# Metro station guide robot

## Who needs it and why
- Metro operators want a self-driving guide that meets passengers in the concourse, answers on a portrait touchscreen, points the way with two arms, and turns and nods its head.
- It reads travel cards and QR tickets. The operators' own depot staff look after it.

## Size and mass
- At most 700 mm wide, 650 mm long and 1,650 mm high.
- At most 75 kg; one person must be able to wheel it away when it is stopped.
- The whole touch area lies below 1,200 mm.

## Duty
- At least 0.6 m/s; 8 hours on a charge; recharged within 8 hours.
- Crosses 5 mm tactile paving and 1-in-12 ramps, dry or wet.
- Stops before a stair or platform edge.
- The head turns at least 40 degrees each way.

## The public
- A push at shoulder height of a fifth of its weight, from any side, must not tip it over.
- An arm presses on a bystander with at most 20 N at its tip, and survives an 80 N pull there.
- Covers bear 100 N from a leaning hand.
- A cup of water spilt down its back must not reach the electronics.
- Emergency stop in a 22 mm panel hole to IEC 60947-5-1.

## Must fit
- The operators' 27-inch display: 366 x 630 x 44 mm, 5.6 kg, VESA 100.
- The existing charging dock: 24 V system, contacts 119 and 145 mm above the floor.

## Service
- One person changes the battery in 20 minutes, with the robot on its wheels.

## Volume and cost
- 120 a year.
- Build cost at most €9,000.
- The maker is a small robot builder: no single tool above €5,000, and two fitters for final assembly.

The designer's answer:

**1. Turn the concourse into loads.** The mass budget is 58 kg, but the parts add up to more, so I size the supports for 634 N, or 65 kg.
- A 1-in-12 ramp (5 degrees) pulls back with 634 × sin 5° = 55 N.
- Lifting a pair of 75 mm casters over 5 mm paving from rest takes 145 N × 18.7/32.5 = 83 N.
- The required push is 127 N at the shoulders, 1,124 mm up.
- For the arms I take 100 N at the tip, a quarter above the brief.

**2. Turn on the spot in a crowd.** Two driven wheels sit at mid-length with a caster in each corner. Driven wheels at the casters' front line would make the rear wall swing 275 + 162 = 437 mm behind the axle, instead of 275.

Six rigid wheels would lift the drives off uneven paving, so each drive slides 10 mm up or down on two 12 mm rods. Two springs of 1.97 N/mm, compressed by 35 mm, add 138 N; with the drive's own weight each wheel bears 172 N. At a grip of 0.3 the pair gives 103 N.

Each 60 W motor gives 0.191 N·m × 30 × 0.75 = 4.3 N·m, or 101 N for both at an 85 mm radius. That climbs the ramp, or lifts a pair of casters over paving, but not both from rest.

**3. Resist a push without a base that trips people.** The casters stand as far out as they can swivel inside the skirt. Beyond their limit the robot rocks onto eight printed skids, 8 mm above the floor at the sides and rear and 12 mm at the nose. I keep the base inside the 618 mm arm span. A wider one would hold a harder push, but would stick out at foot level.

**4. See the edge before a caster does.** Three distance sensors look down through the lidar slot at the floor about 425 mm ahead of the front casters; two more watch outside the drive wheels. From 0.7 m/s with 50 ms delay, the robot stops in about 195 mm on a dry floor and 270 mm on wet stone. Down a ramp it would take 385 mm dry and 1.2 m wet, so the controller holds it to 0.3 m/s there, which stops it in 240 mm on a wet one.

**5. Carry the screen on steel, not on the skin.** The screen leans back 8.5 degrees to face a standing reader, with its centre at 831 mm. Two 38.1 × 19.05 × 2 mm tubes lean with it. A 127 N push bends them by 127 × 0.88 m = 112 N·m; at about 1.8 cm³ each, that is 31 MPa.

A load-bearing plastic torso would save the frame, but would tie screen, arms and neck to a formed sheet's tolerance. Instead, oversize holes let the skins float 2.5 mm each way on the frame.

**6. Large covers under the €5,000 tool limit.** Seventeen ABS shapes are formed over simple tools and routed, 3 mm thick for large shells and 2.5 mm for small ones. Injection moulds this large break the tool limit; hand-laid glass fibre keeps it, but costs lay-up hours on every shell. Forming asks for draft (1.5 degrees on the base, 3 on the skirt) and gives no bosses, so nylon feet and ribs are printed and bonded inside.

**7. Arms that yield.** One servo type drives shoulders, pan and tilt, which saves cost and spares.
- **Shoulder:** 2.1 N·m × 48/32 × 0.95 = 3.0 N·m. An arm of about 0.95 kg, with its middle 182 mm below the axis, needs 1.2 at 45 degrees.
- **Pull along the swing:** 80 N × 0.434 m = 35 N·m, against 16 N·m at the geared servo's stall, so a rigid gear train would be overrun. A clutch slips at 750 N × 0.35 × 12.5 mm × 2 = 6.5 N·m, or 15 N at the tip. The servo's current limit of 5 N·m acts first, at 12 N.
- **Pull outward:** 100 N puts 43 N·m into the hollow 12/7 mm shaft: 290 MPa, hence 42CrMo4. Bearings 34 mm apart take 1.3 kN each. Ribs and gussets stiffen the sheet-steel bridge.

**8. A head that turns without opening a gap.** Pan has the same gear ratio, giving 3 N·m, on a 30 mm shaft with a 20 mm bore for cables. Tilt is direct, at 2 N·m; even 2.9 kg carried 40 mm off its axis needs only 1.1. The neck cup is part of a ball about the tilt axis, so its gap stays constant in a nod.

**9. Energy, stopping and water.** A 24 V, 40 Ah pack gives 864 usable Wh; at 95 W that is 9.1 h. The stop button's two contacts each drop one of two relays in series, which cut drives and servos while the computers stay on. A key switch lifts the brakes so that staff can wheel the robot away. Printed gutters under the torso's rear edge lead spilt water through hoses to the floor.

**Making**
- ABS shells: formed, routed, painted.
- Small covers, feet, ribs and gutters: PA12, printed from powder.
- Chassis and frame: S235, laser-cut, bent or sawn, welded, powder-coated. The lidar deck is aluminium.
- Wheel carriers: milled. Housings, shafts and gears: turned, with gears hobbed.
- Windows: laser-cut acrylic, formed polycarbonate.
- Bought: gearmotors, servos, wheels, casters, bearings, battery, display, computers and sensors.
- Cables rise beside the pillars and pass through the hollow shafts; each arm light has its own plug.

**Assembly**
1. Weld and coat chassis and frame.
2. Fit casters, rods and bench-built drives, then springs and clips.
3. Add both decks with their electronics, battery and charge panel.
4. Bolt on the frame with eight M8 screws and two dowels; fit shoulder and pan drives.
5. Fit screen, torso front and electronics tray.
6. Build neck and head; close back and base.
7. Add trims, shoulder rings and arms.

For a battery change, the hatch (2 screws), rear shell (4), charge panel (4) and rear strap (2) come off. The pack then slides out over the skirt.

**Check against the brief**
- Size: met, 618 × 560 × 1,495 mm with the head level; a nod adds about 10 mm to the height. The wider base that the push needs makes it 2 × (275 + 35) = 620 mm long, still under 650.
- Mass: met by estimate, about 65 kg of the 75 allowed, though over the 58 kg budget. Wheeling away: to be tested.
- Touch area: met, top at 1,126 mm.
- Speed: met on the level, 0.7 m/s; down ramps it is missed, at 0.3 m/s against the 0.6 asked. With a wet grip of 0.3 from the new tread, a stop from 0.6 m/s takes 0.6 × 0.05 + 65 × 0.6²/(2 × 46) = 0.28 m, so the limit must rise once that grip is measured. Head: met, 45 degrees each way.
- Running time: met by calculation with a new pack, 9.1 h. As 8 h needs 760 Wh, the pack must be replaced once it falls to 88% of its capacity.
- Recharge: about 7 h with the screen dark, to be tested.
- Ramp and paving: on a dry floor the ramp is met, and the casters climb paving from rest. A drive wheel that stands against a square 5 mm edge needs a grip of 28.7/80 = 0.36, so it relies on a run-up: to be tested. Paving on a ramp from rest is missed: 138 N against 103 N of grip. Wet, at a grip of 0.2, the wheels give 69 N, which misses paving from rest. At the foot of a wet ramp, where each wheel keeps 144 N, they give 58 N against 55: to be tested. With the casters moved out for the push, the wheels sink 197 × tan 2.5° = 8.6 mm there and keep 172 − 8.6 × 2 × 1.97 = 138 N each: 55 N, with nothing to spare. The drive wheels need a tread with a grip of 0.3 on wet stone, which may wear faster. After a stop at paving the controller backs off and crosses at 0.3 m/s: 65 × 0.3²/2 = 2.9 J, against 344 N × 5 mm = 1.7 J.
- Edge stop: driving forward, met by calculation on level floors and dry ramps; wet ramps stay open until the new tread is measured; turning and backing to be tested. On a wet ramp only 13 N of braking remains, and stopping from 0.7 m/s would take about 1.2 m. As the robot cannot tell wet from dry, the controller holds it to 0.3 m/s down every ramp: 0.3 × 0.05 + 65 × 0.3²/(2 × 13) = 0.24 m, within the 425 mm that the sensors see ahead. It starts to slow on the level, 0.5 m before each ramp on its map, as that takes 0.7 × 0.05 + 65 × (0.7² − 0.3²)/(2 × 69) = 0.22 m on wet stone. Below a grip of 62/344 = 0.18 it would overrun the 425 mm, and below 55/344 = 0.16 it could not stop on the ramp at all, so a wet ramp must confirm the limit. From 0.7 m/s even a wet grip of 0.3 takes 385 mm of the 425, before the wider base adds its weight.
- Push: missed. The estimate is 125 N over an edge and 105 N over a corner, against 127 N. Base, casters, skids and edge sensors must move out 35 mm on every side, 49 mm over a corner: 105 + 634 × 49/1,124 = 133 N. That still fits inside the arm span, but adds weight and turning sweep, and brings the side skids closer to a ramp's crest. The 6 N to spare rest on an estimate, so a push over a corner must confirm them.
- Hard braking: the rear casters lift at 46 N·m, against 45 at rated torque, so a brake stop on a dry floor may rock it onto the nose skids. The wider stance raises the 46 to 46 × 197/162 = 56 N·m. Locked wheels can still pass that at a grip above 0.36, as 344 N × 0.36 × 0.45 m = 56 N·m; whether the skids then catch it is to be tested.
- Arm force: met by calculation, as 15 N at slip and 1.2/0.434 = 3 N from the arm's weight make 18 N, against 20. A clutch friction of 0.40 instead of 0.35 would use up the rest, so each clutch must be set by its nut and measured at the tip. The 80 N pull: met in the shaft if it is ordered hardened and tempered, as 232 MPa, even doubled by the sharp step at the bearing, stays under a yield of 650; stop pin, shells and bonds to be tested.
- Cover load, spilt water, 20-minute battery change: to be tested.
- Emergency stop: 22 mm button fitted; its 22.5 mm hole meets the 22.3 to 22.7 of IEC 60947-5-1; circuit to be tested.
- Display and dock: met, VESA 100, contacts at 119 and 145 mm.
- Travel cards and QR tickets: both readers fitted in the shoulder deck; reading to be tested.
- Cost and tool limit: not costed. Formed shells, printed small parts and one servo type serve them, but parts and every tool must be quoted before release. 120 a year with two fitters: not shown; a first build must be timed.

**To do next**

The model that follows has neither the wider stance nor the new tread yet, and states only the 0.7 m/s limit, not the ramp limit or the run-up.
1. Widen the stance: redraw base shells, plates, decks and charge panel to suit, rework the ramp, skid clearance and stopping sums, then test push and brake stop: holds up release.
2. Find the tread and measure it on wet stone: holds up release.
3. Try the run-up and the ramp speed limit on wet paving and ramps: holds up release.
4. Get quotes for the parts and every tool: holds up release.

design.py (build123d, millimetres) builds the pieces and their assembly, and ends with product, the parts list, where each made piece names the folder of its shop programs. Its other words: bodies: what moves as one, the first standing still; joins: how the copies of a body hold; joints: a tree, each at 0 in the pose drawn; stops: copies that meet at the end of a range; couples: gears, screws, belts and cables; rolls: how it runs on the floor; springs: their two ends; cables: drawn only; order: each copy with the way it comes from, and how far; show: about six seconds of the product at work; along: threaded on before the wire is fixed; yearly: how many are made in a year; spec: the ratings, loads, sizes and flows of such a product; drives: what moves each axis. Part 1 of 5:

FILE: design.py
"""Metro station guide robot: sprung two-wheel base, torso with a portrait screen, two fin arms, pan and tilt head."""
import math
from dataclasses import dataclass
from functools import cache

from build123d import *


# ---- Walls and gaps
WALL, THIN = 3, 2.5  # formed ABS: large shells, small shells
PRINTED = 2.5  # wall of the printed covers
BOND = 0.2  # bond line between cut edges
BED = 0.3  # bond line on the free side of a formed sheet
SEAM = 0.8  # gap between shells
LAP, SEAT_T = 6, 4  # a seat laps so far behind each side of an insert's edge; its thickness
FAR = 2000  # reach of a cut that goes through everything

# ---- Base shells
BASE_X, BASE_Y = 268, 273  # half width and half depth at the upper ultrasonic row
BASE_CROWN, BASE_CORNER = 600, 185
BASE_DRAFT = 1.5
SKIRT_TOP, SKIRT_DRAFT, SKIRT_EDGE = 64, 3, 8
SLOT_LOW, SLOT_HIGH, SLOT_LEDGE = 203, 223, 55  # lidar slot
DOME = [  # height at the side, rise toward the rear, half width, reach to the front, reach to the rear, swell of the front corners
    (185, 0, 267.2, 272.2, 272.2, 0), (223, 0, 266.2, 271.2, 271.2, 0), (262, 0.05, 265, 269.5, 266, 0), (302, 0.11, 262, 264, 244, 0.01), (342, 0.18, 255, 253, 204, 0.03),
    (378, 0.26, 243, 236, 156, 0.06), (405, 0.32, 223, 211, 116, 0.12), (415, 0.37, 191, 179, 84, 0.13), (418, 0.4, 152, 142, 52, 0.12), (419, 0.41, 112, 104, 22, 0.11)]
DOME_LEVEL = 60  # behind the axle the rise dies away over this length
HATCH_Y, HATCH_Z = 58, 266
HATCH_RING = 12  # the ring of the dome on which the hatch's screws sit
OPENING_FRONT, OPENING_TOP = -177, 438  # where the dome meets the torso: y at the front, z at the rear
SONAR_X, SONAR_Z, SONAR_PITCH, SONAR_D = (47.5, 151, 229), 155, 19, 10.5
CHARGE_WINDOW, CHARGE_Z, REAR_SONAR_X = (112, 108, 8), 128, 130

# ---- Torso shells
LEAN = 8.5
FACE_Y, FACE_Z = -118, 831  # the front face at the middle of the screen
FACE_UP, FACE_DOWN = 318, 370  # its flat length above and below that
WAIST_R, WAIST_TURN = 450, 18
CREASE_R, CREASE_TURN = 12, 26.5
DECK_ARCS = [(140, -31), (340, -36)]  # radius, turn
NAPE_TURN = -78
TORSO_X, TORSO_X_AT, TAPER = 199.5, -170, 1  # half width, the y at which it holds, taper toward the rear
TORSO_FOOT, CREASE_Z, DECK_END = 332, 1153, 175
FRONT_EDGE = 5.5
FLANGE, FRONT_LOW, FRONT_HIGH = 40, 500, 325.8  # the front shell's depth, and its length below and above the screen's middle
PARTING = [(935, 60), (1135, 40)]  # height and radius of the two turns of the back shell's rim
BACK_Y, BACK_TOP_R = 249, 67
HUMP = (700, 1110)  # the back swells between these heights
BACK_CORNER = (98, 14)  # corner radius under and over the hump
SCREEN = (338, 600, 4)  # opening: width, height, corner radius
BEZEL_LIP, BEZEL_SLOPE, BEZEL_DEPTH = 3, 9, 8
DEPTH_WINDOW, DEPTH_V = (72, 22), -347
DEPTH_RIM, DEPTH_SPIGOT = (4, 2.5), 1.5  # the raised bezel round it: width and height; wall of its spigot
MIC_SLOT, MIC_Y, MIC_RAKE = (118, 7), -57.5, 6  # the slot narrows toward its lower edge
VENT_X, VENT_Z, VENT_PITCH, VENT_SLOT, VENT_COUNT = 128, 520, 11, (34, 4), 7
FAN_V, FAN_SLOT, FAN_PITCH = -150, (60, 5), 9
STOP_Z, STOP_HOLE = 1132, 22.5  # IEC 60947-5-1 panel hole
SWITCH_WELL, SWITCH_V, SWITCH_DEPTH = (80, 42, 8), -232, 9  # main switch and brake release lie sunk in the back, above the dock
SWITCH_AT, KEY_AT = (-17, 0), (17, 0)
GUTTER_FRONT, GUTTER_INSET, GUTTER_FLOOR, GUTTER_RIM, GUTTER_WALL = -20, 10, 318, 338, 1.6  # under the back's lower edge and the hatch's joint
GUTTER_FALL, GUTTER_LUG, GUTTER_LUGS = (2, 1), (24, 14, 352), (0, 60)  # fall in degrees along x and y; lugs: width, depth, top, and their angles round the back's corner
DRAIN_AT, HOSE, SPOUT = (220, 97), (10, 8), 14  # a hose leads from each spout through the base plate
READER_X, READER_DEPTH = 157, 7
CARD_PAD, CARD_Y, READER_LIP = (44, 84, 5), 20, 3  # the opening; pad and bezel lap over the deck by the lip
QR_FRAME, QR_GLASS, QR_Y, QR_LEDGE = (56, 52, 5), 44, -19, 2.5
QR_PLATE, QR_PROUD, QR_LENS = 34, 2.6, 12  # the bezel's plate runs on so far behind the window, and stands so high
TRIM_X, TRIM_ROUND, TRIM_EDGE, TRIM_CREASE_R, TRIM_TOP_R, TRIM_DRAFT = 220, 18, 6, 30, 50, 2.5
TRIM_REAR = [(-260, 399, 20), (-121, 399, 22), (-30, 890, 400), (35, 1020, 130), (243, 1082, 75), (246, 1300, 20), (-260, 1300, 20)]  # y, z, radius
TRIM_LIGHT = [(-152, 446, 6), (-137, 444, 6), (-58, 935, 480), (36, 1056, 3.5), (11, 1086, 3.5), (-74, 955, 560)]
LIGHT_TAB, LIGHT_TABS = (48, 12, 2), [(-71, 856, -LEAN), (6, 1046, -50)]  # behind the light, bonded to the trim: y, z, angle
SHOULDER_Y, SHOULDER_Z = 88, 1124
RING_D = 136
RING_SPIGOT, RING_SCREWS, RING_GRIP = 82, [(-34, 0), (34, 0)], 44

# ---- Neck and head; the head's origin is where the pan and tilt axes cross
NECK_Y, TILT_Z = 80, 1372
PLINTH_W, PLINTH_FRONT, PLINTH_REAR = 226, -19, 162
PLINTH_TOP = [(PLINTH_FRONT, 1221), (70, 1247), (PLINTH_REAR, 1252)]
PLINTH_SCREW_X = 88
BLOCK_W, BLOCK_TOP, BLOCK_DEPTH = 98, 1235, 26
BLOCK_SEAM = (1.3, 2.5)  # the groove under its front: depth, height
BLOCK_FACE, BLOCK_FACE_Z = (88, 32, 2), 1214  # the flat panel on its front
NECK_HOLE = 98
COLLAR = [(80, 1222), (67, 1238), (61, 1256)]  # radius, height
COLLAR_TOP, COLLAR_SLANT = 1247, 4
CUP_R, CUP_D, CUP_SLOT = 132, 124, (61, 100, 6)
CUP_RAMP, CUP_LUG = (52, 60), (40, 68)  # the slot's ends are bevelled between these radii; two lugs lie on the face shell, from x to a radius
SHUTTER_R, SHUTTER, SHUTTER_GAP = 125.5, (70, 170, 8), 0.8  # closes the cup's slot from inside
FACE = [  # height, half width, reach to the front, reach to the rear, fullness
    (-128, 28, 28, 28, 2), (-122, 50, 50, 50, 2), (-112, 70, 76, 68, 2.1), (-100, 90, 106, 82, 2.2), (-81, 110, 123, 103, 2.4), (-56, 125, 131, 134, 2.6),
    (-22, 134, 133, 163, 2.6), (2, 136, 134.5, 171, 2.6), (24, 137, 135.5, 174, 2.6), (40, 136, 135, 171, 2.6), (56, 114, 128, 150, 2.6)]
FACE_RIM = 14
VISOR_SEAT_END, NAPE_SEAT_END = -72, 100  # where the seats of the two windows end, clear of the ears
VISOR_SEAT_SIDE, NAPE_SEAT_SIDE, SEAT_SPLAY = -83, 115, 45  # the sides of their openings cross the skin at this y, splayed to stand square to it
VISOR = [(-113, -57, 26), (113, -57, 26), (120, 18, 7), (98, 48, 20), (-98, 48, 20), (-120, 18, 7)]  # x, z, radius
NAPE = [(-98, -56, 30), (98, -56, 30), (119, 19, 7), (106, 30, 10), (-106, 30, 10), (-119, 19, 7)]
HELMET = (149, 192, 154)  # half width, half length, height of the whole dome
HELMET_Y, HELMET_Z, HELMET_N, HELMET_M = 20, -32, 2.8, 2.2  # its middle, fullness in plan and in section
BRIM = [(-220, 52, 0), (-125, 38, 80), (-75, 8, 80), (54, -10, 9), (76, 21, 12), (260, 13, 0)]  # y, z, radius
CROWN, CROWN_Y = (178, 224, 72), 23
POD_R, POD_AT, POD_DRAFT, LENS_D, LENS_Z = 28, (0, -109, 77), 3, 13, 72  # forehead camera
EAR_X, EAR_Y, EAR_Z, EAR_LEAN = 129, 6, -22, 16  # middle of the flat under each ear
EAR_D, EAR_T, EAR_LIGHT, EAR_TOP, EAR_BED = 104, 6, (86, 72), 24, 0.28
EAR_RIM = 2  # under the helmet the grooves end so far short of the ear's top
EAR_MAGNETS, EAR_POCKET = [(-26, -12), (26, -12)], 0.8  # the face shell's magnets stand so far into the ear, and locate it

# ---- Arms; the origin is on the shoulder axis in the robot's middle plane
ARM_SWING = 14
ARM_X = 238  # the flat that meets the shaft
ARM_TOP, ARM_TIP, ARM_NOSE = 70, 434, 42  # length above and below the axis, length of the round tip
ARM = [  # distance down the arm, half width, inner face, seam, outer face
    (-70, 70, 206, 263, 292), (-35, 70, 222, 268, 298), (0, 70, 226, 273, 304), (35, 70, 224, 277, 307), (62, 68, 226, 279, 308), (76, 67, 265, 280, 309),
    (110, 65, 268, 282, 309), (200, 58, 266, 280, 305), (290, 49, 256, 269, 292), (370, 39, 241, 253, 271), (434, 30, 229, 240, 251)]
ARM_N, ARM_LAP = 2.5, 3.5
ARM_PANEL = (6, 46, 252, 12)  # teardrop: distance and radius of its head, and of its tail
ARM_LIGHT = 7
ARM_LINER = (140, 42, 378, 19)
ARM_PILOT, ARM_PCD = 16, 32
PANEL_MAGNETS, PANEL_BRIDGES, LINER_RIBS = (-26, 200), (-26, 40, 120, 200), (150, 260, 350)  # distances down the arm

# ---- Stock and standards
T15, T19, T30, T48, T64 = 1.52, 1.9, 3.04, 4.76, 6.35  # sheet gauges
ACRYLIC, LED_T = 2, 2
BEND_K = 0.38
CLEAR = {2.5: 2.9, 3: 3.4, 4: 4.5, 5: 5.5, 6: 6.6, 8: 9}  # ISO 273 clearance holes
PITCH = {2.5: 0.45, 3: 0.5, 4: 0.7, 5: 0.8, 6: 1, 8: 1.25}
PILOT = {2.9: 2.3, 4.2: 3.3}  # for thread-forming screws
CLINCH = {3: 4.2, 4: 7.1}  # holes for self-clinching standoffs
CLINCH_NUT = {3: (4.2, 6.3, 1.5), 4: (5.4, 7.9, 2), 6: (8.7, 11, 4)}  # hole, body diameter, body height
WASHER = {4: (9, 4.3, 0.8), 12: (24, 13, 2.5)}  # ISO 7089
WIDE_WASHER = {4: (15, 4.3, 2), 6: (18, 6.4, 1.6)}
FLOAT = 2.5  # each way, wherever a skin meets the welded frame
OVERSIZE = {3: 8, 4: 9, 6: 11}  # the holes that give it
ROD_WASHER = (17, 6.4, 3)  # DIN 7349
LOCK_NUT = {4: (7, 3.2, 5), 12: (18, 10.8, 14.4)}  # ISO 10511: across flats, height of the hexagon, height
RIVET_NUT, WELD_NUT = (6, 4, 10), (14, 8, 6.5)  # flush M4; DIN 929 M8
MAGNET = (10, 3)
PIN_PRESS = 0.03  # interference of dowels and stop pins
TAP_ROOM = 3
FOOTED, HUNG = (Align.CENTER, Align.CENTER, Align.MIN), (Align.CENTER, Align.CENTER, Align.MAX)
OVER = Rot(0, 180, 0)
SIDES = {"left": -1, "right": 1}  # as seen from the front

# ---- Chassis
PLATE_Z, PLATE_INSET, DECK_INSET = 25, 14, 38
PLATE_BREAK, MOUTH_BREAK, OPEN_TAPS = 0.4, 0.25, (3, 4)  # chamfers of the base plate: on both sides of its cut edges, and under the tapped holes of these sizes
SKIRT_Z, SKIRT_OPENING = PLATE_Z - T48 - WALL, (456, 470, 100)
FOOT_X, FOOT, FOOT_SCREW = (75, 262), (24, 28, 85), 19  # bonded feet of band and rear shell
SKIRT_SCREW_X, REAR_FOOT_GRIP = (52, 266), 5
REAR_FOOT_WELL = (10, 20)  # round screw and washer: diameter, and the height above which it is open inward
POST_D, POST_THREAD = 12.7, 12
LONG_POST, SHORT_POST, STOP_POST = 155, 50, 35
LIDAR_DECK_Z = PLATE_Z + LONG_POST + T48
UPPER_DECK_Z = LIDAR_DECK_Z + SHORT_POST + T48
LONG_POST_AT = [(73, -212), (106, 92)]  # the rear pair stands clear of the battery's way out
SHORT_POSTS = [(-178, -110), (178, -110), (-140, 105), (140, 105)]
COVER_RIB_X, COVER_RIB, PRONG_Y = 110, (12, -186), -240  # rib: width, y of its back; it rides on a prong of the upper deck
UPPER_DECK = [(COVER_RIB_X - 18, -224, 5), (COVER_RIB_X - 14, PRONG_Y, 6), (COVER_RIB_X + 14, PRONG_Y, 6), (COVER_RIB_X + 24, -188, 10), (165, -188, 10), (176, -154, 5), (208, -142, 5),
              (197, -48, 8), (246, -48, 8), (246, 42, 8), (190, 42, 20), (172, 122, 15)]  # its right half
LOOM_HOLE, LOOM_X, LOOM_FRONT, LOOM_REAR = 44, 100, -44, 150
COVER_SCREW_X, COVER_SCREW_Y, COVER_FOOT = 234, (12, 30), 15.5
HATCH_RIB = (24, 232, 356, 402)  # on each cover block, behind the hatch's front seam: width, x of its back beside the gutter, z of its knee and under its tip
# The castors stand as far out as they can swivel inside the skirt, and 290 N stay on them: a pair needs 85 N to climb 5 mm from rest,
# and the rear pair lifts at 46 N m, against 45 N m from braking at rated torque
CASTER_SPREAD, CASTER_D, CASTER_W, CASTER_TRAIL, CASTER_H = (312, 324), 75, 25, 24, 100
CASTER_PLATE, CASTER_HOLES, CASTER_NOTCH, CASTER_BRACKET = (60, 3), 46, 128, (142, 56, 92)  # bracket: span, width of its legs, diameter of its middle
# A hard push rocks it onto skids under the base plate's rim, which hold 125 N at the shoulders (over a corner, 105); they clear 5 mm paving and a ramp of 5 degrees
SKID_D, SKID, NOSE_SKID = 22, (9, 4.8), (5.5, 1.8)  # height, and web under the screw's head
BATTERY, BATTERY_Y, BATTERY_Z = (150, 180, 110), 128, SKIRT_TOP + 2.5  # it slides out level, over the skirt's rim
BATTERY_PLUG, BATTERY_PLUG_AT, BATTERY_HANDLE = (22, 12, 16), (54, 66), (76, 36, 8)  # on its rear face: angled plugs for power and gauge, and a folding handle
TRAY_LIP, TRAY_LEG, TRAY_WINDOW = 14, 120, (90, 130, 12)
STRAP_W, STRAP_H, STRAP_FOOT, STRAP_SCREW, STRAP_NOTCH = 84, 66, 20, (24, 13), (64, 22, 5)
PAD, PAD_FREE, PAD_FITTED = (76, 20, 3), 5, 3.5  # foam, at both ends of the battery and between it and the lidar deck
CHARGE_FOOT, CHARGE_EAR, CHARGE_CHEEK_Y, CHARGE_T = (30, 250), (48, 221), 248, 3.8  # the panel's screws in base plate and lidar deck
CONTACT, CONTACT_V, CONTACT_HOLES = (72, 15), (17, -9), 50
# Each stud clamps contact, brass sleeve, terminal and spring washer metal to metal; the panel only floats on the sleeves
STUD, CONTACT_SLEEVE, SPRING_WASHER, NUT = (4, 16), (7, 4.2, 4), (9, 4.3, 1), (7, 4, 3.2)
TERMINAL_REACH, TERMINAL_LONG = 9.5, 12  # the angled ring terminal's barrel, from the stud and from the ring
JACK_AT, PANEL_THREAD, PANEL_NUT = (0, -35), 16, (19, 3)
RECEIVER, RECEIVER_V = (56, 12), 38  # the dock receiver's window
DROP_AT, DROP_SENSOR, DROP_SCREW = (85, 228), (16, 14, 12), 12  # at the rear: 90 ahead of the castors when it backs onto its dock at 0.15 m/s and stops in 16
# Five edge sensors look down through the lidar slot: at the floor 425 ahead of the front castors, on their tracks and between them, and outside the drive wheels.
# From 0.7 m/s, with 50 ms of delay, the robot stops in 195, on wet stone (grip 0.2) in 270, and down 5 degrees at a grip of 0.3 in 385
EDGE_AT = [(-192, -148, -20), (192, -148, 20), (-60, -217, -15.5), (60, -217, 15.5), (0, -217, 0)]  # x, y, splay
EDGE_DIP, EDGE_SENSOR, EDGE_LUGS = 35, (12, 24, 14), 19
WEDGE, WEDGE_NOSE, WEDGE_FOOT, WEDGE_SCREWS = (26, 34), 3, 5.5, [(-8, 29), (8, 29)]
LIDAR_Y, LIDAR_D, LIDAR_H, LIDAR_PCD = -172, 76, 41, 56
SLOT_WALL, SLOT_WALL_FOOT, SLOT_WALL_AT, SLOT_WALL_SWEEP = 264, (195, 16), (40, -160), 36
SLOT_WALL_SCREWS = [(25, -10), (180, -10)]

# ---- Wheel drives
WHEEL_D, WHEEL_W, TRACK = 170, 40, 400
WHEEL_WEB, WHEEL_PCD, WHEEL_PILOT = 6, 37, 22
CARRIER, CARRIER_X = (144, 60, 38), 138  # the motors' tails are 36 apart: each draws its shaft 32 out of the carrier
GUIDE_D, GUIDE_Y, BUSH = 12, 55, (14, 25)
GUIDE_SPIGOT, GUIDE_FLATS = (9, 4), (10, 5, 13)  # g6 ends in reamed H7 holes of base plate and lidar deck; spanner flats: across, from, to
GUIDE_X = CARRIER_X + CARRIER[2] / 2
TRAVEL, BUFFER = 10, (20, 20, 6)  # each way; rubber buffer's diameter, height and stud
# 1.97 N/mm, 69 N as fitted: each wheel bears 172 N, and 144 N at the foot of a 5 degree ramp; at a grip of 0.3 the pair gives the motors' rated 101 N
SPRING_WIRE, SPRING_D, SPRING_COILS, SPRING_FREE, SPRING_FITTED = 2, 19, 17, 93, 58
SPRING_Z = (WHEEL_D + CARRIER[1]) / 2
ROD_CLIP = (20, 10, 1.2)  # DIN 6799: with a washer it keeps the spring wound up on its rod, so the lidar deck goes on unloaded
ROD_CLIP_Z = SPRING_Z + SPRING_FITTED + WASHER[12][2]
WHEEL_BEARING, WHEEL_SPACER = (20, 32, 7), 9  # 6804
MOTOR_FLANGE, MOTOR_PILOT, MOTOR_PCD = (60, 8), 3.5, 70  # 60 mm gearhead
MOTOR_SHAFT, KEY_W, KEY_TOP = 12, 4, 7.8  # DIN 6885
WHEEL_SEATS = (MOTOR_PILOT + WHEEL_SPACER, MOTOR_PILOT + 2 * WHEEL_SPACER + WHEEL_BEARING[2])
CARRIER_BORE, CARRIER_LIP, CARRIER_THREAD, CARRIER_CHAMFER = WHEEL_SEATS[1] + WHEEL_BEARING[2], 28, 10, 0.5
AXLE_END, AXLE_FLANGE, AXLE_FACE = 8, (50, 8), 49
AXLE_RING = (19, 1.3, 1.2)  # DIN 471: groove diameter and width, ring thickness

# ---- Torso frame; depths are behind the front face
GASKET, GASKET_FREE = 1, 1.5
MONITOR, VESA = (366, 630, 44), 100
MONITOR_BACK = BEZEL_DEPTH + WALL + GASKET + MONITOR[2]
TUBE, PILLAR_X = (19.05, 38.1, 2), 120
PILLAR_DEPTH = MONITOR_BACK + T30 + TUBE[1] / 2
TRAY_DEPTH = PILLAR_DEPTH + TUBE[1] / 2
BACK_DEPTH = TRAY_DEPTH + T15 + LONG_POST + WALL
FRAME_FOOT, FRAME_FOOT_Y, FRAME_BOLT_X, FRAME_BOLT_SPREAD = (322, 108, 10), -126, (92, 148), 80
DOWEL = (6, 12)  # ISO 2338
CROSSBAR_V, SCREEN_PLATE = (-440, 200), (250, 136, 8)
BOSS_V, BOSS_U, BOSS_PLATE = -340, (-155, -85, 85, 155), (334, 36, 8)
BOSS_EARS = (384, 24, 3)  # the plate's ends back the side walls of the torso's back, and leave them their float
CLEAT_W, CLEAT_GAP = 40, 0.5  # cleats bonded in the front shell: length along the bezel, room round the display
SIDE_CLEAT_U, SIDE_CLEAT_V, TOP_CLEAT_AT, CLEAT_EAR = 188.5, (0, 270), (95, 322), (24, 3.5)  # their screws; the frame's forked ears: width, reach beyond the screw
CLEAT_WASHER = (10, 18, 3)
TRAY, TRAY_V, TRAY_FLANGE, TRAY_SPREAD = (280, 430), -100, 14, 380
BACK_POST_X, BACK_POST_V = 55, -290
CLIP, CLIP_W, CLIP_V = (23, 30, 18.6), 31.5, -346
PEG, PEG_SPREAD = (5, 6), 22
BRIDGE_X, BRIDGE_Z, BRIDGE_FRONT, BRIDGE_FLANGE, BRIDGE_TAB = 180, 1160, -17, (88, 144), (150, 44)
GUSSET_Z, GUSSET_ROOT, GUSSET_W, GUSSET_LAND = BRIDGE_Z - BRIDGE_FLANGE[1], 36, 34, 5  # ties each flange's foot to the frame
STIFFENER_W, STIFFENER_HEAD, STIFFENER_INSET = 14, 22, 1.5  # ribs along both edges of each flange: 100 N outward on the arm's tip gives 95 MPa and moves it 2
BRIDGE_REAR = BACK_Y - WALL - SHORT_POST
RIB_X, RIB_Y, RIB_W = 106, (52, 150), 16
DEPTH_CAMERA, DEPTH_CAMERA_HOLES = (90, 25, 25), 45
CAMERA_BACK = WALL + ACRYLIC + 0.5 + DEPTH_CAMERA[2]
FAN, FAN_HOLES = (80, 25), 71.5
MICROPHONES, CARD_READER, QR_SCANNER = (130, 13, 7), (40, 60, 8), (50, 42, 16)
TRIM_LED, TRIM_LED_V, ARM_LED = (8, 300, LED_T), -160, (10, 180, LED_T)

# ---- Shoulder and neck drives; z is along the joint, from the bridge's outer face
SHOULDER = dict(bearing=(12, 28, 8), ring=(29.4, 1.3, 1.2), lug=4.8, spigot=34, barrel=36, foot=56, pcd=46, collar=16, flange=44, face=ARM_X - BRIDGE_X, hollow=7, end=-50)  # 6001, DIN 472
PAN = dict(bearing=(30, 42, 7), ring=(44.5, 1.85, 1.75), lug=5.9, spigot=49, barrel=52, foot=72, pcd=62, collar=33.5, flange=86, face=54, hollow=20, end=-29)  # 6806, DIN 472
HOUSING_FOOT, HOUSING_SPIGOT, HOUSING_LONG, FLANGE_Z = 6, 3, 47.5, 48
SEAT_LOW, SEAT_HIGH = 1, 43
STOP_PIN, STOP_TURN = (6, 14), 50  # the pin ends a turn by hand, 5 degrees or more beyond the controller's range
STOP_NOTCH, STOP_FLOOR = 10, SEAT_HIGH - 0.5
MODULE, GEAR_TEETH, PINION_TEETH, GEAR_W, BACKLASH = 1, 48, 32, 8, 0.1
GEAR_CENTRES = MODULE * (GEAR_TEETH + PINION_TEETH) / 2
PAN_HUB, PAN_COLLAR = (42, 6), 32  # the gear's collar passes inside the circlip's lugs, which leave 32.7
PAN_KEY, PAN_KEY_Z, PAN_KEY_SEAT, PAN_KEYWAY = (4, 12), -15, 2.5, 1.8  # DIN 6885 A: side and length, middle, depth in shaft and hub
PAN_RING = (28.6, 1.6, 1.5)  # DIN 471: groove diameter and width, ring thickness
# Each shoulder gear drives through a slip clutch: 750 N x 0.35 x 12.5 x 2 faces = 6.5 N m, or 15 N at the arm's tip.
# After a slip the servo finds its zero again at the stop pin.
CLUTCH_D, CLUTCH_T, LINING_T, CLUTCH_FLATS, CLUTCH_PLAY = 34, 4, 1.5, 10, 0.04
DISC_SPRING, DISC_FITTED = (25, 12.2, 0.9), 1.17  # DIN 2093 B 25, 1.6 high when free: 750 N as fitted
CLUTCH_THREAD, FLATS_END = (1, 20.5), SEAT_LOW + 0.5  # M12 fine: pitch, length
SERVO, SERVO_NOSE, SERVO_HOLES = (33.5, 58.5, 44), 13.75, (27, 52)
HORN_D, HORN_H, HORN_PCD = 26, 5, 20  # its screws go 4 deep, and end 1 short of the servo's case
SERVO_STAND, STAND_SPREAD, STAND_Y = 22, (48, 42), -15
SERVO_Z = -T30 - SERVO_STAND
PINION_BOSS, PINION_BUSH = 2, (12, 14, 3, 20, 1)  # the bush, in a reamed hole of the bridge, sets the gears' centres: bore, seat, length, flange and its thickness
TEETH_Z = SERVO_Z + HORN_H + PINION_BOSS
PAN_FACE_Z = BRIDGE_Z + PAN["face"]
CHEEK_W, CHEEK_WAIST, CHEEK_SOLE, CHEEK_FOOT, CHEEK_SPREAD = 60, 20, 28, 21, (72, 15)
CHEEK_WING, CHEEK_CATCH = (35, -108, -114), (1, -84)  # the shutter lies on the wings (half width, top, underside) and snaps under the catches (depth, height)
TILT_STOP = 17  # the head bracket's web lands on the tops of the cheeks
HEAD_BRACKET, HEAD_BRACKET_TOP, HEAD_BRACKET_HOLES = (60, 40), 32, (26, 24)  # inside width and length; top over the axis
IDLER = (8, 16, 5)  # 688
IDLER_SEAT = IDLER[1] - 0.01  # N7 press fit
HEAD_PLATE, DISPLAY_FLANGE = (200, 110), (156, 84)
DISPLAY, DISPLAY_Y, DISPLAY_Z, DISPLAY_HOLES = (165, 100, 8), -92, -9, (140, 56)  # 7-inch panel
FACE_BLOCK_SPREAD, HELMET_BLOCK_SPREAD, HELMET_FOOT = (184, 48), (136, 16), 4
CROWN_FEET, CROWN_FOOT, CROWN_RIB = (84, 76), (15, 7), 4
SPINE_W, SPINE_STEP, SPINE_RISE, SPINE_TAIL, SPINE_HOLE = 22, 42, 34, 200, 9
ARM_HUB, ARM_RIB = (64, 8), (4, 62, 90, 34)  # pad: side, thickness; rib: thickness, reach over and under the axis, height

# ---- Boxed electronics: size, screw pattern, screw, place on its plate, plugs toward -y and +y
DRIVER = ((104, 84, 30), (114, 60), 4, (0, -104), (4, 1))
CONVERTER = ((60, 74, 30), (70, 0), 4, (42, 50), (1, 0))
NAVIGATOR = ((100, 96, 38), (110, 70), 4, (94, 42), (2, 2))
COMPUTER = ((160, 110, 32), (170, 90), 3, (0, -48), (7, 5))
MODEM = ((96, 44, 24), (106, 0), 3, (0, 68), (1, 1))
SPEAKER = ((50, 70, 40), (60, 0), 3, (102, -235), (0, 1))
LUG_T, PLUG, PLUG_Z = 2, (14, 8, 10), 10
POWER_BOARD, POWER_BOARD_AT = (200, 104), (-72, 42)
CONTROLLER, CHASSIS_BOARD_AT, TORSO_BOARD_AT = (100, 70), (0, 164), (0, -185)
BOARD_T, BOARD_EDGE, BOARD_STAND, BOARD_CORNER, BOARD_HOLE, BOARD_SPAN = 2, 5, 12, 3, 3.2, 150
OUTLETS = ("navigator", "modem", "screen", "computer", "face")  # 12 V
POWER_SOCKETS = {"battery": (-30, 42), "key": (-13, 44), "stop": (10, 44), "switch": (20, 44), "dock": (32, 44), "charger": (47, 44), "chassis": (72, 43), "bus": (-56, 45),
                 **{name: (88, 26 - 13 * k) for k, name in enumerate(OUTLETS)}, "logic": (60, -42), "torso": (39, -27), "servos": (18, -42), "motors": (-22.5, -43), "brakes": (-38, -43)}
CONTROL_SOCKETS = {"supply": (42, 0), "can": (-43, 0), "host": (0, 28), **{f"bus {k}": (x, 28) for k, x in enumerate((-30, -15, 15, 30), 1)},
                   **{f"port {k}": (x, -28) for k, x in enumerate(range(-30, 31, 15), 1)}, "port 6": (-43, -13), "port 7": (-43, 13)}

# ---- Wiring
GROMMET, ARM_GROMMET = (52, 36, 2), (12, 6, 1.5)  # flange, bore, lip
SADDLE, SADDLE_V = (44, 34, 10), (-400, -60, 140)
LANE_U, LANE_DEPTH, LANE_PITCH = 147, 72, (7, 12)  # the cables run in lanes beside the pillars
LEAD_HOLE, TRIM_LEAD_V, EAR_LEAD = 6.5, -323, 39.5
LAMP_SOCKET = (4.8, 5, 3.4)  # keyed, 2 pins at 1.25; its plug is 5.3 across the corners and passes shafts, grommets and lead holes
BEND = 4.5  # a cable's bend radius in diameters


# ======== Shape helpers
def sin(degrees):
    return math.sin(math.radians(degrees))


def cos(degrees):
    return math.cos(math.radians(degrees))


def tan(degrees):
    return math.tan(math.radians(degrees))


def grid(dx, dy, x=0, y=0):
    """The four corners of a hole pattern."""
    return [(x + i * dx / 2, y + j * dy / 2) for i in (-1, 1) for j in (-1, 1)]


def bolt_circle(d, start=45):
    return [(d / 2 * cos(start + a), d / 2 * sin(start + a)) for a in range(0, 360, 90)]


HORN_SCREWS, ARM_SCREWS = bolt_circle(HORN_PCD), bolt_circle(ARM_PCD)
DEPTH_CAMERA_TAPS = [(s * DEPTH_CAMERA_HOLES / 2, 0) for s in (-1, 1)]


def block(x=(-FAR, FAR), y=(-FAR, FAR), z=(-FAR, FAR)):
    return Solid.make_box(x[1] - x[0], y[1] - y[0], z[1] - z[0], Plane((x[0], y[0], z[0])))


def prism(shape, plane=Plane.XY, start=-FAR, end=FAR):
    return Solid.extrude(plane.offset(start) * shape.face(), plane.z_dir * (end - start))


def outline(corners):
    """A polygon of (x, y, corner radius)."""
    with BuildSketch(mode=Mode.PRIVATE) as s:
        with BuildLine():
            Polyline([c[:2] for c in corners], close=True)
        make_face()
        for x, y, r in corners:
            if r:
                fillet(s.vertices().sort_by_distance((x, y, 0))[0], r)
    return s.sketch


def window(size, x=0, y=0, grow=0):
    """A rectangle of (width, height, corner radius), grown all round."""
    with BuildSketch(mode=Mode.PRIVATE) as s:
        with Locations((x, y)):
            RectangleRounded(size[0] + 2 * grow, size[1] + 2 * grow, size[2] + grow)
    return s.sketch


def slot(size, x=0, y=0, angle=0):
    with BuildSketch(mode=Mode.PRIVATE) as s:
        with Locations((x, y)):
            SlotOverall(*size, rotation=angle)
    return s.sketch


def disc(d, x=0, y=0):
    with BuildSketch(mode=Mode.PRIVATE) as s:
        with Locations((x, y)):
            Circle(d / 2)
    return s.sketch


def grown(shape, amount):
    return Face(shape.face().outer_wire().offset_2d(amount)) if amount else shape.face()


def oval(angle, n):
    """A point of the unit superellipse of fullness n."""
    r = (abs(cos(angle)) ** n + abs(sin(angle)) ** n) ** (-1 / n)
    return r * cos(angle), r * sin(angle)


def ring(z, half, front, rear, n, rise=0, y=0):
    """The points of one oval section, from the middle of its rear."""
    unit = [oval(90 + k * 360 / 32, n) for k in range(32)]
    flat = [(half * u, (rear if v > 0 else front) * v) for u, v in unit]
    return [Vector(u, y + v, z + rise * v) for u, v in flat]


def faired(rows, times=1):
    """Twice as many rows, on the smooth curve that the given ones control."""
    for _ in range(times):
        out = [rows[0]]
        for a, b, c in zip(rows, rows[1:], [*rows[2:], None]):
            out.append([(p + q) / 2 for p, q in zip(a, b)])
            out.append([(p + 6 * q + r) / 8 for p, q, r in zip(a, b, c)] if c else b)
        rows = out
    return rows


def normal(rings, i, j):
    """The outward normal of a lofted skin at point j of ring i."""
    def tangent(a, b, c):
        return (b - a) * (c - b).length ** 2 + (c - b) * (b - a).length ** 2 if a is not b and b is not c else c - a
    here = rings[i]
    around = tangent(here[j - 1], here[j], here[(j + 1) % len(here)])
    along = tangent(rings[max(i - 1, 0)][j], here[j], rings[min(i + 1, len(rings) - 1)][j])
    return around.cross(along).normalized()


def skin(rings, wall=0):
    """A smooth solid lofted through rings of points; with a wall, the room inside that wall."""
    wires = []
    for i, points in enumerate(rings):
        moves = [normal(rings, i, j) * -wall for j in range(len(points))]
        if i in (0, len(rings) - 1):  # the ends stay flat
            axis = (points[len(points) // 3] - points[0]).cross(points[-len(points) // 3] - points[0]).normalized()
            mean = sum(m.dot(axis) for m in moves) / len(moves)
            moves = [m + axis * (mean - m.dot(axis)) for m in moves]
        wires.append(Wire([Edge.make_spline([p + m for p, m in zip(points, moves)], periodic=True, parameters=list(range(len(points) + 1)))]))
    return Solid.make_loft(wires)


def holes(d, places):
    """Round holes, for a sketch to subtract."""
    return [disc(d, *at) for at in places]


def tapped(d, depth):
    """A blind tapped hole down from z = 0: the thread, and the tap drill beyond it."""
    core = d - PITCH[d]
    return Solid.make_cylinder(d / 2, depth, Plane.XY.offset(-depth)) + Solid.make_cylinder(round(core, 1) / 2, depth + TAP_ROOM, Plane.XY.offset(-depth - TAP_ROOM))


@dataclass
class Turned:
    """A turned piece along z: steps of (diameter, from, to) outside and in the bore. Outside corners are chamfered."""
    outside: list
    bore: list
    chamfer: float = 0.4

    def profile(self, inside=False):
        """(radius, z) along the outside or the bore, from the low end."""
        steps, out, c, points = self.bore if inside else self.outside, -1 if inside else 1, self.chamfer, []
        for k, (d, low, high) in enumerate(steps):
            r = d / 2
            points += [(r - out * c, low), (r, low + c)] if k == 0 or (d - steps[k - 1][0]) * out > 0 else [(r, low)]
            points += [(r, high - c), (r - out * c, high)] if k == len(steps) - 1 or (d - steps[k + 1][0]) * out > 0 else [(r, high)]
        return points or [(0, self.outside[0][1]), (0, self.outside[-1][2])]

    def section(self):
        return Plane.XZ * outline([(r, z, 0) for r, z in self.profile() + self.profile(True)[::-1]])


def annulus(outer, inner, low, high):
    return prism(disc(outer) - disc(inner), start=low, end=high)


def allowance(t):
    """The flat length of a square bend whose inside radius is the thickness."""
    return math.pi / 2 * (1 + BEND_K) * t


def bend_line(outside, t):
    """Where the bend line lies in the flat, for a flange whose outer face is so far out."""
    return outside - 2 * t + allowance(t) / 2


def unfolded(outside, height, t):
    """Where a point lies in the flat that is so high on that flange, over the sheet's underside."""
    return outside - 4 * t + allowance(t) + height


@dataclass
class Blank:
    """A laser-cut flat and its square bends, outermost first: (direction of the flange in degrees, distance of the bend line, 1 up or -1 down)."""
    flat: Sketch
    t: float
    bends: tuple = ()

    def formed(self):
        piece, t, zone = prism(self.flat, start=0, end=self.t), self.t, allowance(self.t)
        for way, line, up in self.bends:
            piece, root = piece.rotate(Axis.Z, -way), line - zone / 2
            hinge = Axis((root, 0, t / 2 + up * 1.5 * t), (0, -up, 0))
            web = piece & block(x=(-FAR, root))
            flange = (piece & block(x=(root + zone, FAR))).translate((-zone, 0, 0)).rotate(hinge, 90)
            piece = (web + Solid.revolve(web.faces().sort_by(Axis.X)[-1], 90, hinge) + flange).rotate(Axis.Z, way)
        return piece


def gear_outline(teeth):
    """Involute teeth of 20 degrees, one of them on +x."""
    pitch = MODULE * teeth / 2
    base, root, tip = pitch * cos(20), pitch - 1.25 * MODULE, pitch + MODULE

    def flank(r, tooth, side):
        roll = math.acos(min(base / r, 1))
        half = (math.pi * MODULE / 2 - BACKLASH) / (2 * pitch) + tan(20) - math.radians(20) - math.tan(roll) + roll
        angle = 360 * tooth / teeth + side * math.degrees(half)
        return r * cos(angle), r * sin(angle)
    with BuildSketch(mode=Mode.PRIVATE) as s:
        with BuildLine():
            for k in range(teeth):
                ThreePointArc([flank(r, k, -1) for r in (root, pitch, tip)])
                Line(flank(tip, k, -1), flank(tip, k, 1))
                ThreePointArc([flank(r, k, 1) for r in (tip, pitch, root)])
                Line(flank(root, k, 1), flank(root, k + 1, -1))
        make_face()
    return s.sketch


# ======== Base shells
@cache
def base_plan(z, inset=0):
    """The base's outline at a height: four crowned sides and four corner arcs."""
    inset += (z - SONAR_Z) * tan(BASE_DRAFT)
    side, end = Vector(BASE_X - BASE_CROWN, 0), Vector(0, BASE_Y - BASE_CROWN)
    half = (end - side) / 2
    corner = side + half + Vector(-half.Y, half.X).normalized() * math.sqrt((BASE_CROWN - BASE_CORNER) ** 2 - half.length ** 2)
    a, b = (centre + (corner - centre).normalized() * (BASE_CROWN - inset) for centre in (side, end))
    joints = [(a.X, -a.Y), (a.X, a.Y), (b.X, b.Y), (-b.X, b.Y), (-a.X, a.Y), (-a.X, -a.Y), (-b.X, -b.Y), (b.X, -b.Y)]
    with BuildSketch(mode=Mode.PRIVATE) as s:
        with BuildLine():
            for k, start in enumerate(joints):
                RadiusArc(start, joints[(k + 1) % 8], inset - (BASE_CORNER if k % 2 else BASE_CROWN))
        make_face()
    return s.sketch


@cache
def base_rings():
    plan = base_plan(SONAR_Z).wire()
    first = plan.param_at_point((0, BASE_Y))
    way = -math.copysign(1, plan.tangent_at(first).X)
    unit = [(at.X / BASE_X, at.Y / BASE_Y) for at in (plan.position_at((first + way * k / 40) % 1) for k in range(40))]
    walls = [(z, 0, *(size - (z - SONAR_Z) * tan(BASE_DRAFT) for size in (BASE_X, BASE_Y, BASE_Y)), 0) for z in range(45, 180, 20)]
    rings = []
    for z, rise, half, front, rear, full in walls + faired(DOME):
        flat = [Vector(half * u, rear * v) if v > 0 else Vector(half * u, front * v) * (1 + full * (1.7 * u * v) ** 2) for u, v in unit]
        rings.append([Vector(at.X, at.Y, z + rise * (at.Y if at.Y < 0 or z == DOME[-1][0] else DOME_LEVEL * math.tanh(at.Y / DOME_LEVEL))) for at in flat])
    return rings


def on_base(x, side, z, inset=0):
    """The plane that touches the base's upright wall at x, on the front (-1) or the rear (1); its z points out and its y up."""
    arcs = base_plan(z, inset).edges()
    arc = next(e for e in arcs if ((e @ 0).X - x) * ((e @ 1).X - x) < 0 and e.center().Y * side > 0) if abs(x) < max(v.X for v in arcs.vertices()) else arcs.sort_by(Axis.X)[-(x > 0)]
    across = (x - arc.arc_center.X) / arc.radius
    out = Vector(across, side * math.sqrt(1 - across ** 2))
    return Plane(arc.arc_center + out * arc.radius + Vector(0, 0, z), x_dir=(-out.Y, out.X, 0), z_dir=out + Vector(0, 0, tan(BASE_DRAFT)))


def at_wall(side, spots):
    """Places on the base plate at the inside of the front (-1) or rear (1) wall, left and right; their y points inward."""
    return [Plane((at.origin.X, at.origin.Y, PLATE_Z), x_dir=at.x_dir).location for at in (on_base(s * x, side, SKIRT_TOP, WALL) for s in (-1, 1) for x in spots)]


SONARS = [on_base(x, -1, SONAR_Z - SONAR_PITCH / 2) for x in sorted(s * x for s in (-1, 1) for x in SONAR_X)]
REAR_SONARS = [on_base(s * REAR_SONAR_X, 1, SONAR_Z - SONAR_PITCH / 2) for s in (-1, 1)]
HATCH_SEATS = [Plane(base_rings()[HATCH_RING][j], z_dir=normal(base_rings(), HATCH_RING, j)) for j in (1, -1)]
FEET, REAR_FEET = at_wall(-1, FOOT_X), at_wall(1, FOOT_X)
BAND_SCREWS, REAR_SCREWS, SKIRT_SCREWS = ([tuple((at * Pos(0, FOOT_SCREW)).position)[:2] for at in places] for places in (FEET, REAR_FEET, at_wall(1, SKIRT_SCREW_X)))


@cache
def base_body(wall=0):
    return skin(base_rings(), wall)


def band_body(wall=0):
    low = SKIRT_TOP - 12 - wall
    with BuildPart(mode=Mode.PRIVATE) as p:
        extrude(Pos(0, 0, low) * base_plan(low, wall), SLOT_LOW - wall - low, taper=BASE_DRAFT)
        fillet(p.faces().sort_by(Axis.Z)[-1].edges(), 5 - wall)
    return p.part


def skirt_body(wall=0):
    over = 8 + wall
    with BuildPart(mode=Mode.PRIVATE) as p:
        extrude(Pos(0, 0, SKIRT_TOP + over) * Rot(180, 0, 0) * base_plan(SKIRT_TOP, wall - over * tan(SKIRT_DRAFT)), SKIRT_TOP + over - SKIRT_Z - wall, taper=SKIRT_DRAFT)
        fillet(p.faces().sort_by(Axis.Z)[0].edges(), SKIRT_EDGE - wall)
    return p.part


def torso_opening(rear=None):
    """The opening that rear shell and hatch leave round the torso."""
    front, rear = OPENING_FRONT, rear or back_y(OPENING_TOP) + SEAM
    return outline([(-TORSO_X, front, 4), (TORSO_X, front, 4), (TORSO_X, rear, BACK_CORNER[0] + 4), (-TORSO_X, rear, BACK_CORNER[0] + 4)])


def cover_opening():
    """The same in the cover, with parallel sides, so that it slides on."""
    return torso_opening(BASE_Y)


def skirt_opening():
    return window(SKIRT_OPENING)


def ledge_opening():
    return base_plan(SLOT_LOW, SLOT_LEDGE)


def make_skirt():
    with BuildPart() as p:
        add(skirt_body() - skirt_body(WALL))
        split(bisect_by=Plane.XY.offset(SKIRT_TOP - SEAM), keep=Keep.BOTTOM)
        add(prism(skirt_opening()), mode=Mode.SUBTRACT)
        with Locations(*BAND_SCREWS, *SKIRT_SCREWS):
            Hole(CLEAR[4] / 2, depth=PLATE_Z)
    return p.part


def make_sensor_band():
    with BuildPart() as p:
        add(band_body() - band_body(WALL))
        add(block(y=(-FAR, -SEAM / 2), z=(SKIRT_TOP, FAR)), mode=Mode.INTERSECT)
        add(prism(ledge_opening()), mode=Mode.SUBTRACT)
        with Locations(*SONARS), GridLocations(0, SONAR_PITCH, 1, 2):
            Hole(SONAR_D / 2, depth=2 * WALL)
    return p.part


def make_base_cover():
    with BuildPart() as p:
        add(base_body() - base_body(WALL))
        add(block(y=(-FAR, -SEAM / 2), z=(SLOT_HIGH, FAR)), mode=Mode.INTERSECT)
        add(prism(cover_opening()), mode=Mode.SUBTRACT)
    return p.part


def make_base_rear():
    with BuildPart() as p:
        add(base_body() - base_body(WALL))
        add(block(y=(SEAM / 2, FAR), z=(SKIRT_TOP, FAR)), mode=Mode.INTERSECT)
        add(prism(torso_opening()), mode=Mode.SUBTRACT)
        add(block(y=(HATCH_Y, FAR), z=(HATCH_Z, FAR)), mode=Mode.SUBTRACT)
        add(prism(window(CHARGE_WINDOW, y=CHARGE_Z), Plane.XZ), mode=Mode.SUBTRACT)
        with Locations(*REAR_SONARS), GridLocations(0, SONAR_PITCH, 1, 2):
            Hole(SONAR_D / 2, depth=2 * WALL)
    return p.part


def make_hatch():
    with BuildPart() as p:
        add(base_body() - base_body(WALL))
        add(block(y=(HATCH_Y + SEAM, FAR), z=(HATCH_Z + SEAM, FAR)), mode=Mode.INTERSECT)
        add(prism(torso_opening()), mode=Mode.SUBTRACT)
        with Locations(*HATCH_SEATS):
            Hole(CLEAR[4] / 2, depth=2 * WALL)
    return p.part


# ======== Torso shells
SCREEN_PLANE = Plane((0, FACE_Y, FACE_Z), x_dir=(1, 0, 0), z_dir=(0, -cos(LEAN), sin(LEAN)))


def behind(depth, u=0, v=0):
    """A place at a depth behind the front face, u across and v up from the screen's middle; its z points forward."""
    return SCREEN_PLANE.location * Pos(u, v, -depth)


def torso_x(y):
    return TORSO_X - (y - TORSO_X_AT) * tan(TAPER)


def hump(z):
    t = min(max((z - HUMP[0]) / (HUMP[1] - HUMP[0]), 0), 1)
    return t ** 3 * (10 - 15 * t + 6 * t * t)


def back_y(z):
    slab = FACE_Y + BACK_DEPTH / cos(LEAN) + (z - FACE_Z) * tan(LEAN)
    return slab + (BACK_Y - slab) * hump(z)


def side_arcs(crease=CREASE_R, top=BACK_TOP_R):
    """The arcs of the torso's side view from the crease to the back: centre, radius, first and last heading."""
    at = behind(0, v=FACE_UP).position
    here, heading, arcs = Vector(at.Y, at.Z), 90 - LEAN, []
    for r, turn in [(CREASE_R, -CREASE_TURN), *DECK_ARCS, (top, NAPE_TURN)]:
        centre = here + Vector(sin(heading), -cos(heading)) * r
        arcs.append((centre, r, heading, heading + turn))
        heading += turn
        here = centre + Vector(-sin(heading), cos(heading)) * r
    centre, r, _, last = arcs[1]  # a crease of another radius touches the same face and the same deck
    heading = 90 - LEAN - math.degrees(math.acos((CREASE_R + (r - CREASE_R) * cos(CREASE_TURN) - crease) / (r - crease)))
    return [(centre + Vector(-sin(heading), cos(heading)) * (r - crease), crease, 90 - LEAN, heading), (centre, r, heading, last), *arcs[2:]]


def side_view(inset=0, **radii):
    """The torso's outline in y and z: waist, front face, crease, deck and top of the back."""
    waist = behind(WAIST_R, v=-FACE_DOWN).position
    arcs = [(Vector(waist.Y, waist.Z), WAIST_R, 90 - LEAN + WAIST_TURN, 90 - LEAN), *side_arcs(**radii)]
    with BuildSketch(mode=Mode.PRIVATE) as s:
        with BuildLine():
            drawn = [ThreePointArc(*(c + Vector(-sin(h), cos(h)) * (r - inset) for h in (a, (a + b) / 2, b))) for c, r, a, b in arcs]
            Line(drawn[0] @ 1, drawn[1] @ 0)
            first, last = drawn[0] @ 0, drawn[-1] @ 1
            Polyline(last, (last.X, first.Y), first)
        make_face()
    return s.sketch


def on_deck(x, y, inset=0):
    """The plane that touches the shoulder deck over (x, y); its z points out."""
    centre, r = next((c, r) for c, r, a, b in side_arcs() if y < c.X - r * sin(b))
    slope = math.degrees(math.asin((centre.X - y) / r))
    return Plane((x, y, centre.Y + r * cos(slope)), x_dir=(1, 0, 0), z_dir=(0, -sin(slope), cos(slope))).offset(-inset)


CREST_Y = side_arcs()[2][0].X

PLINTH_SEATS = [on_deck(s * PLINTH_SCREW_X, CREST_Y, WALL).location for s in (-1, 1)]
CARD_SEAT, QR_SEAT = on_deck(-READER_X, CARD_Y, READER_DEPTH), on_deck(READER_X, QR_Y, READER_DEPTH)
CLIPS = [Plane(behind(CLIP_W, s * (TRIM_X - THIN - CLIP[2]), CLIP_V).position, x_dir=SCREEN_PLANE.z_dir, z_dir=(s, 0, 0)).location for s in (-1, 1)]
CLIP_PILOTS = [behind(0).inverse() * clip for clip in CLIPS]
PEG_HOLES = [Pos(0, s * PEG_SPREAD / 2) * pilot for pilot in CLIP_PILOTS for s in (-1, 1)]
TRIM_LEAD_HOLES = [Pos(0, TRIM_LEAD_V - CLIP_V) * pilot for pilot in CLIP_PILOTS]
BACK_SEATS = [behind(BACK_DEPTH, s * BACK_POST_X, BACK_POST_V) * OVER for s in (-1, 1)] + [Pos(s * BACK_POST_X, BACK_Y, STOP_Z) * Rot(-90, 0, 0) for s in (-1, 1)]
SWITCH_SEAT = behind(BACK_DEPTH, 0, SWITCH_V) * OVER
FAN_SEATS = [behind(BACK_DEPTH, *at) * OVER for at in grid(FAN_HOLES, FAN_HOLES, 0, FAN_V)]


def under_deck(inset):
    return prism(side_view(inset), Plane.YZ)


def plan_view(inset=0):
    return outline([(s * (torso_x(y) - inset), y, 0) for s, y in ((-1, -250), (1, -250), (1, 300), (-1, 300))])


def front_rim(v):
    """Half the front shell's width at its rim."""
    return torso_x(behind(FLANGE, v=v).position.Y) - BED


def front_body(wall=0):
    """The front shell's solid, face up about the screen's middle: its sides widen toward the rim, where they meet the torso's side planes."""
    low, high = (Vector(front_rim(v), v, -FLANGE) for v in (-FACE_DOWN, FACE_UP))
    side = Plane(low, z_dir=(high - low).cross(Vector(-tan(TAPER), 0, 1))).offset(-wall)
    slope = BEZEL_SLOPE / BEZEL_DEPTH
    lip = BEZEL_LIP + wall * (math.hypot(1, slope) - slope)
    with BuildPart(mode=Mode.PRIVATE) as bezel:
        loft([Pos(0, 0, -BEZEL_DEPTH - wall) * window(SCREEN, grow=lip), Pos(0, 0, 1 - wall) * window(SCREEN, grow=lip + BEZEL_SLOPE + slope)], ruled=True)
        fillet(bezel.faces().sort_by(Axis.Z)[0].edges(), 5 + wall)
    with BuildPart(mode=Mode.PRIVATE) as p:
        add(behind(0).inverse() * under_deck(wall))
        split(bisect_by=Plane.XY.offset(-FLANGE - 6), keep=Keep.TOP)
        split(bisect_by=side, keep=Keep.BOTTOM)
        split(bisect_by=Plane.YZ, keep=Keep.TOP)
        edges = p.faces().sort_by(Axis.X)[-1].edges()
        fillet([e for e in edges if e.geom_type == GeomType.CIRCLE or abs(e.length - FACE_UP - FACE_DOWN) < 1], FRONT_EDGE - wall)
        mirror(about=Plane.YZ)
        add(bezel.part, mode=Mode.SUBTRACT)
    return p.part


def depth_opening():
    return slot([size + 2 * DEPTH_SPIGOT + BED for size in DEPTH_WINDOW], y=DEPTH_V)


def make_torso_front():
    with BuildPart() as p:
        add(front_body() - front_body(WALL))
        add(block(y=(-FRONT_LOW, FRONT_HIGH), z=(-FLANGE, FAR)), mode=Mode.INTERSECT)
        add([prism(window(SCREEN)), prism(depth_opening())], mode=Mode.SUBTRACT)
        with Locations(*CLIP_PILOTS):
            Hole((MAGNET[0] + BOND) / 2, depth=3 * WALL)
        with Locations(*PEG_HOLES):
            Hole(CLEAR[PEG[0]] / 2, depth=3 * WALL)
        with Locations(*TRIM_LEAD_HOLES):
            Hole(LEAD_HOLE / 2, depth=3 * WALL)
    return p.part


@cache
def back_body(wall=0):
    sections = []
    for z in range(TORSO_FOOT - 12, 1290, 30):
        rear, front, r = back_y(z), -200, BACK_CORNER[0] + (BACK_CORNER[1] - BACK_CORNER[0]) * hump(z) - wall
        rear -= wall * math.hypot(1, back_y(z + 0.5) - back_y(z - 0.5))
        wide, narrow = torso_x(front) - BED - wall, torso_x(rear) - BED - wall
        sections.append(Plane.XY.offset(z) * outline([(-wide, front - wall, 0), (wide, front - wall, 0), (narrow, rear, r), (-narrow, rear, r)]))
    with BuildPart(mode=Mode.PRIVATE) as p:
        loft(sections)
        add(block(z=(HUMP[1], FAR)) - prism(side_view(wall), Plane.YZ, -FAR - 1, FAR + 1), mode=Mode.SUBTRACT)
        split(bisect_by=Plane((0, DECK_END - 44, 1200), z_dir=(0, cos(50), -sin(50))), keep=Keep.TOP)
        fillet([e for e in p.edges() if e.center().Z > 1170 and e.center().Y > DECK_END - 12 and abs(e.center().X) > 180], FRONT_EDGE - wall)
    return p.part


def back_parting(shift=0):
    """All that lies in front of the back shell's rim, which runs under the trims."""
    def flange_y(z):
        return FACE_Y + (FLANGE + SEAM) / cos(LEAN) + (z - FACE_Z) * tan(LEAN)
    (low, r_low), (high, r_high) = PARTING
    rim = [(flange_y(200), 200, 0), (flange_y(low), low, r_low), (DECK_END + SEAM, high, r_high), (DECK_END + SEAM, 1400, 0)]
    return prism(outline([(y - shift, z, r) for y, z, r in rim] + [(-400, 1400, 0), (-400, 200, 0)]), Plane.YZ)


def back_vents():
    speakers = [slot(VENT_SLOT, s * VENT_X, VENT_Z + k * VENT_PITCH, -s * 20) for s in (-1, 1) for k in range(VENT_COUNT)]
    return speakers + [slot(FAN_SLOT, 0, behind(BACK_DEPTH, v=FAN_V).position.Z + (k - VENT_COUNT // 2) * FAN_PITCH) for k in range(VENT_COUNT)]


def switch_opening():
    return window(SWITCH_WELL, y=SWITCH_SEAT.position.Z)


def make_torso_back():
    with BuildPart() as p:
        add(back_body() - back_parting())
        add(back_body(WALL), mode=Mode.SUBTRACT)
        split(bisect_by=Plane.XY.offset(TORSO_FOOT), keep=Keep.TOP)
        add([prism(opening, Plane.XZ) for opening in (*back_vents(), switch_opening(), disc(STOP_HOLE, 0, STOP_Z))], mode=Mode.SUBTRACT)
        with Locations(*BACK_SEATS):
            Hole(OVERSIZE[6] / 2, depth=2 * WALL)
        with Locations(*FAN_SEATS):
            Hole(CLEAR[4] / 2, depth=2 * WALL)
    return p.part


def make_switch_well():
    """Bonded into the torso's back, whose outside is z = 0; the rocker stays 4 below it."""
    with BuildPart() as p:
        extrude(window(SWITCH_WELL, grow=-SEAM), -SWITCH_DEPTH - WALL)
        extrude(window(SWITCH_WELL, grow=LAP), PRINTED)
        chamfer(p.faces().sort_by(Axis.Z)[-1].edges() + p.faces().sort_by(Axis.Z)[0].edges(), 1)
        add(prism(window(SWITCH_WELL, grow=-SEAM - PRINTED), start=-SWITCH_DEPTH), mode=Mode.SUBTRACT)
        with BuildSketch(Plane.XY.offset(-SWITCH_DEPTH)):
            add(disc(PANEL_THREAD + BED, *KEY_AT))
            with Locations(SWITCH_AT):
                Rectangle(19.2, 12.9)  # rocker switch cut-out
        extrude(amount=-WALL, mode=Mode.SUBTRACT)
    return p.part


@cache
def make_right_gutter():
    """Bonded to the torso's back by two lugs. It catches what runs in at the hatch's joint or the vents, and leads it past the boards to a spout."""
    (x, y), (wide, deep, top), r = DRAIN_AT, GUTTER_LUG, BACK_CORNER[0]
    rear, corner = back_y(TORSO_FOOT), HOSE[1]
    side = torso_x(rear)
    plan = outline([(0, rear - GUTTER_INSET, 0), (side - GUTTER_INSET, rear - GUTTER_INSET, r - GUTTER_INSET), (side - GUTTER_INSET, -r, 0), (x + corner, -r, 0),
                    (x + corner, y + corner, corner), (0, y + corner, 0)]).face().split(Plane.XZ.offset(-GUTTER_FRONT), Keep.BOTTOM)
    floor = Plane((x, y, GUTTER_FLOOR), z_dir=(*map(tan, GUTTER_FALL), 1))
    with BuildPart() as p:
        add(prism(plan, start=0, end=GUTTER_RIM))
        add(prism(grown(plan, -GUTTER_WALL)).split(floor), mode=Mode.SUBTRACT)
        add([Pos(side - r, rear - r) * Rot(0, 0, -angle) * block((-wide, 0), (r - WALL, r - WALL + deep), (0, top)) for angle in GUTTER_LUGS])
        split(bisect_by=floor.offset(-GUTTER_WALL), keep=Keep.TOP)
        add(Pos(BOND / 2, BOND / 2) * back_body() & block(z=(TORSO_FOOT - BED, top + 1)), mode=Mode.SUBTRACT)
        add(Pos(x, y, GUTTER_FLOOR - GUTTER_WALL - SPOUT) * make_round(HOSE[1] + BED, SPOUT + 1, 0.5))
        with Locations((x, y, GUTTER_FLOOR)):
            Hole(HOSE[1] / 2 - 1.3, depth=2 * SPOUT)
    return p.part


def make_left_gutter():
    with BuildPart() as p:
        mirror(make_right_gutter(), about=Plane.YZ)
    return p.part


def deck_openings():
    half, low, high = MIC_SLOT[0] / 2, MIC_Y - MIC_SLOT[1] / 2, MIC_Y + MIC_SLOT[1] / 2
    return [outline(mirrored([(half - MIC_RAKE, low, 4), (half + 2, high, 1.7)])), window(CARD_PAD, -READER_X, CARD_Y), window(QR_FRAME, READER_X, QR_Y), disc(NECK_HOLE, 0, NECK_Y)]


def make_shoulder_deck():  # formed apart from the front
    """Bonded to the front shell edge to edge, over the top cleats' strips; the joint is filled, and the two are painted as one skin."""
    with BuildPart() as p:
        add(under_deck(0) & prism(plan_view(BOND)))
        add(under_deck(WALL), mode=Mode.SUBTRACT)
        add(block(y=(-FAR, DECK_END), z=(CREASE_Z, FAR)), mode=Mode.INTERSECT)
        add([prism(opening) for opening in deck_openings()], mode=Mode.SUBTRACT)
        with Locations(*PLINTH_SEATS):
            Hole(CLEAR[4] / 2, depth=2 * WALL)
    return p.part
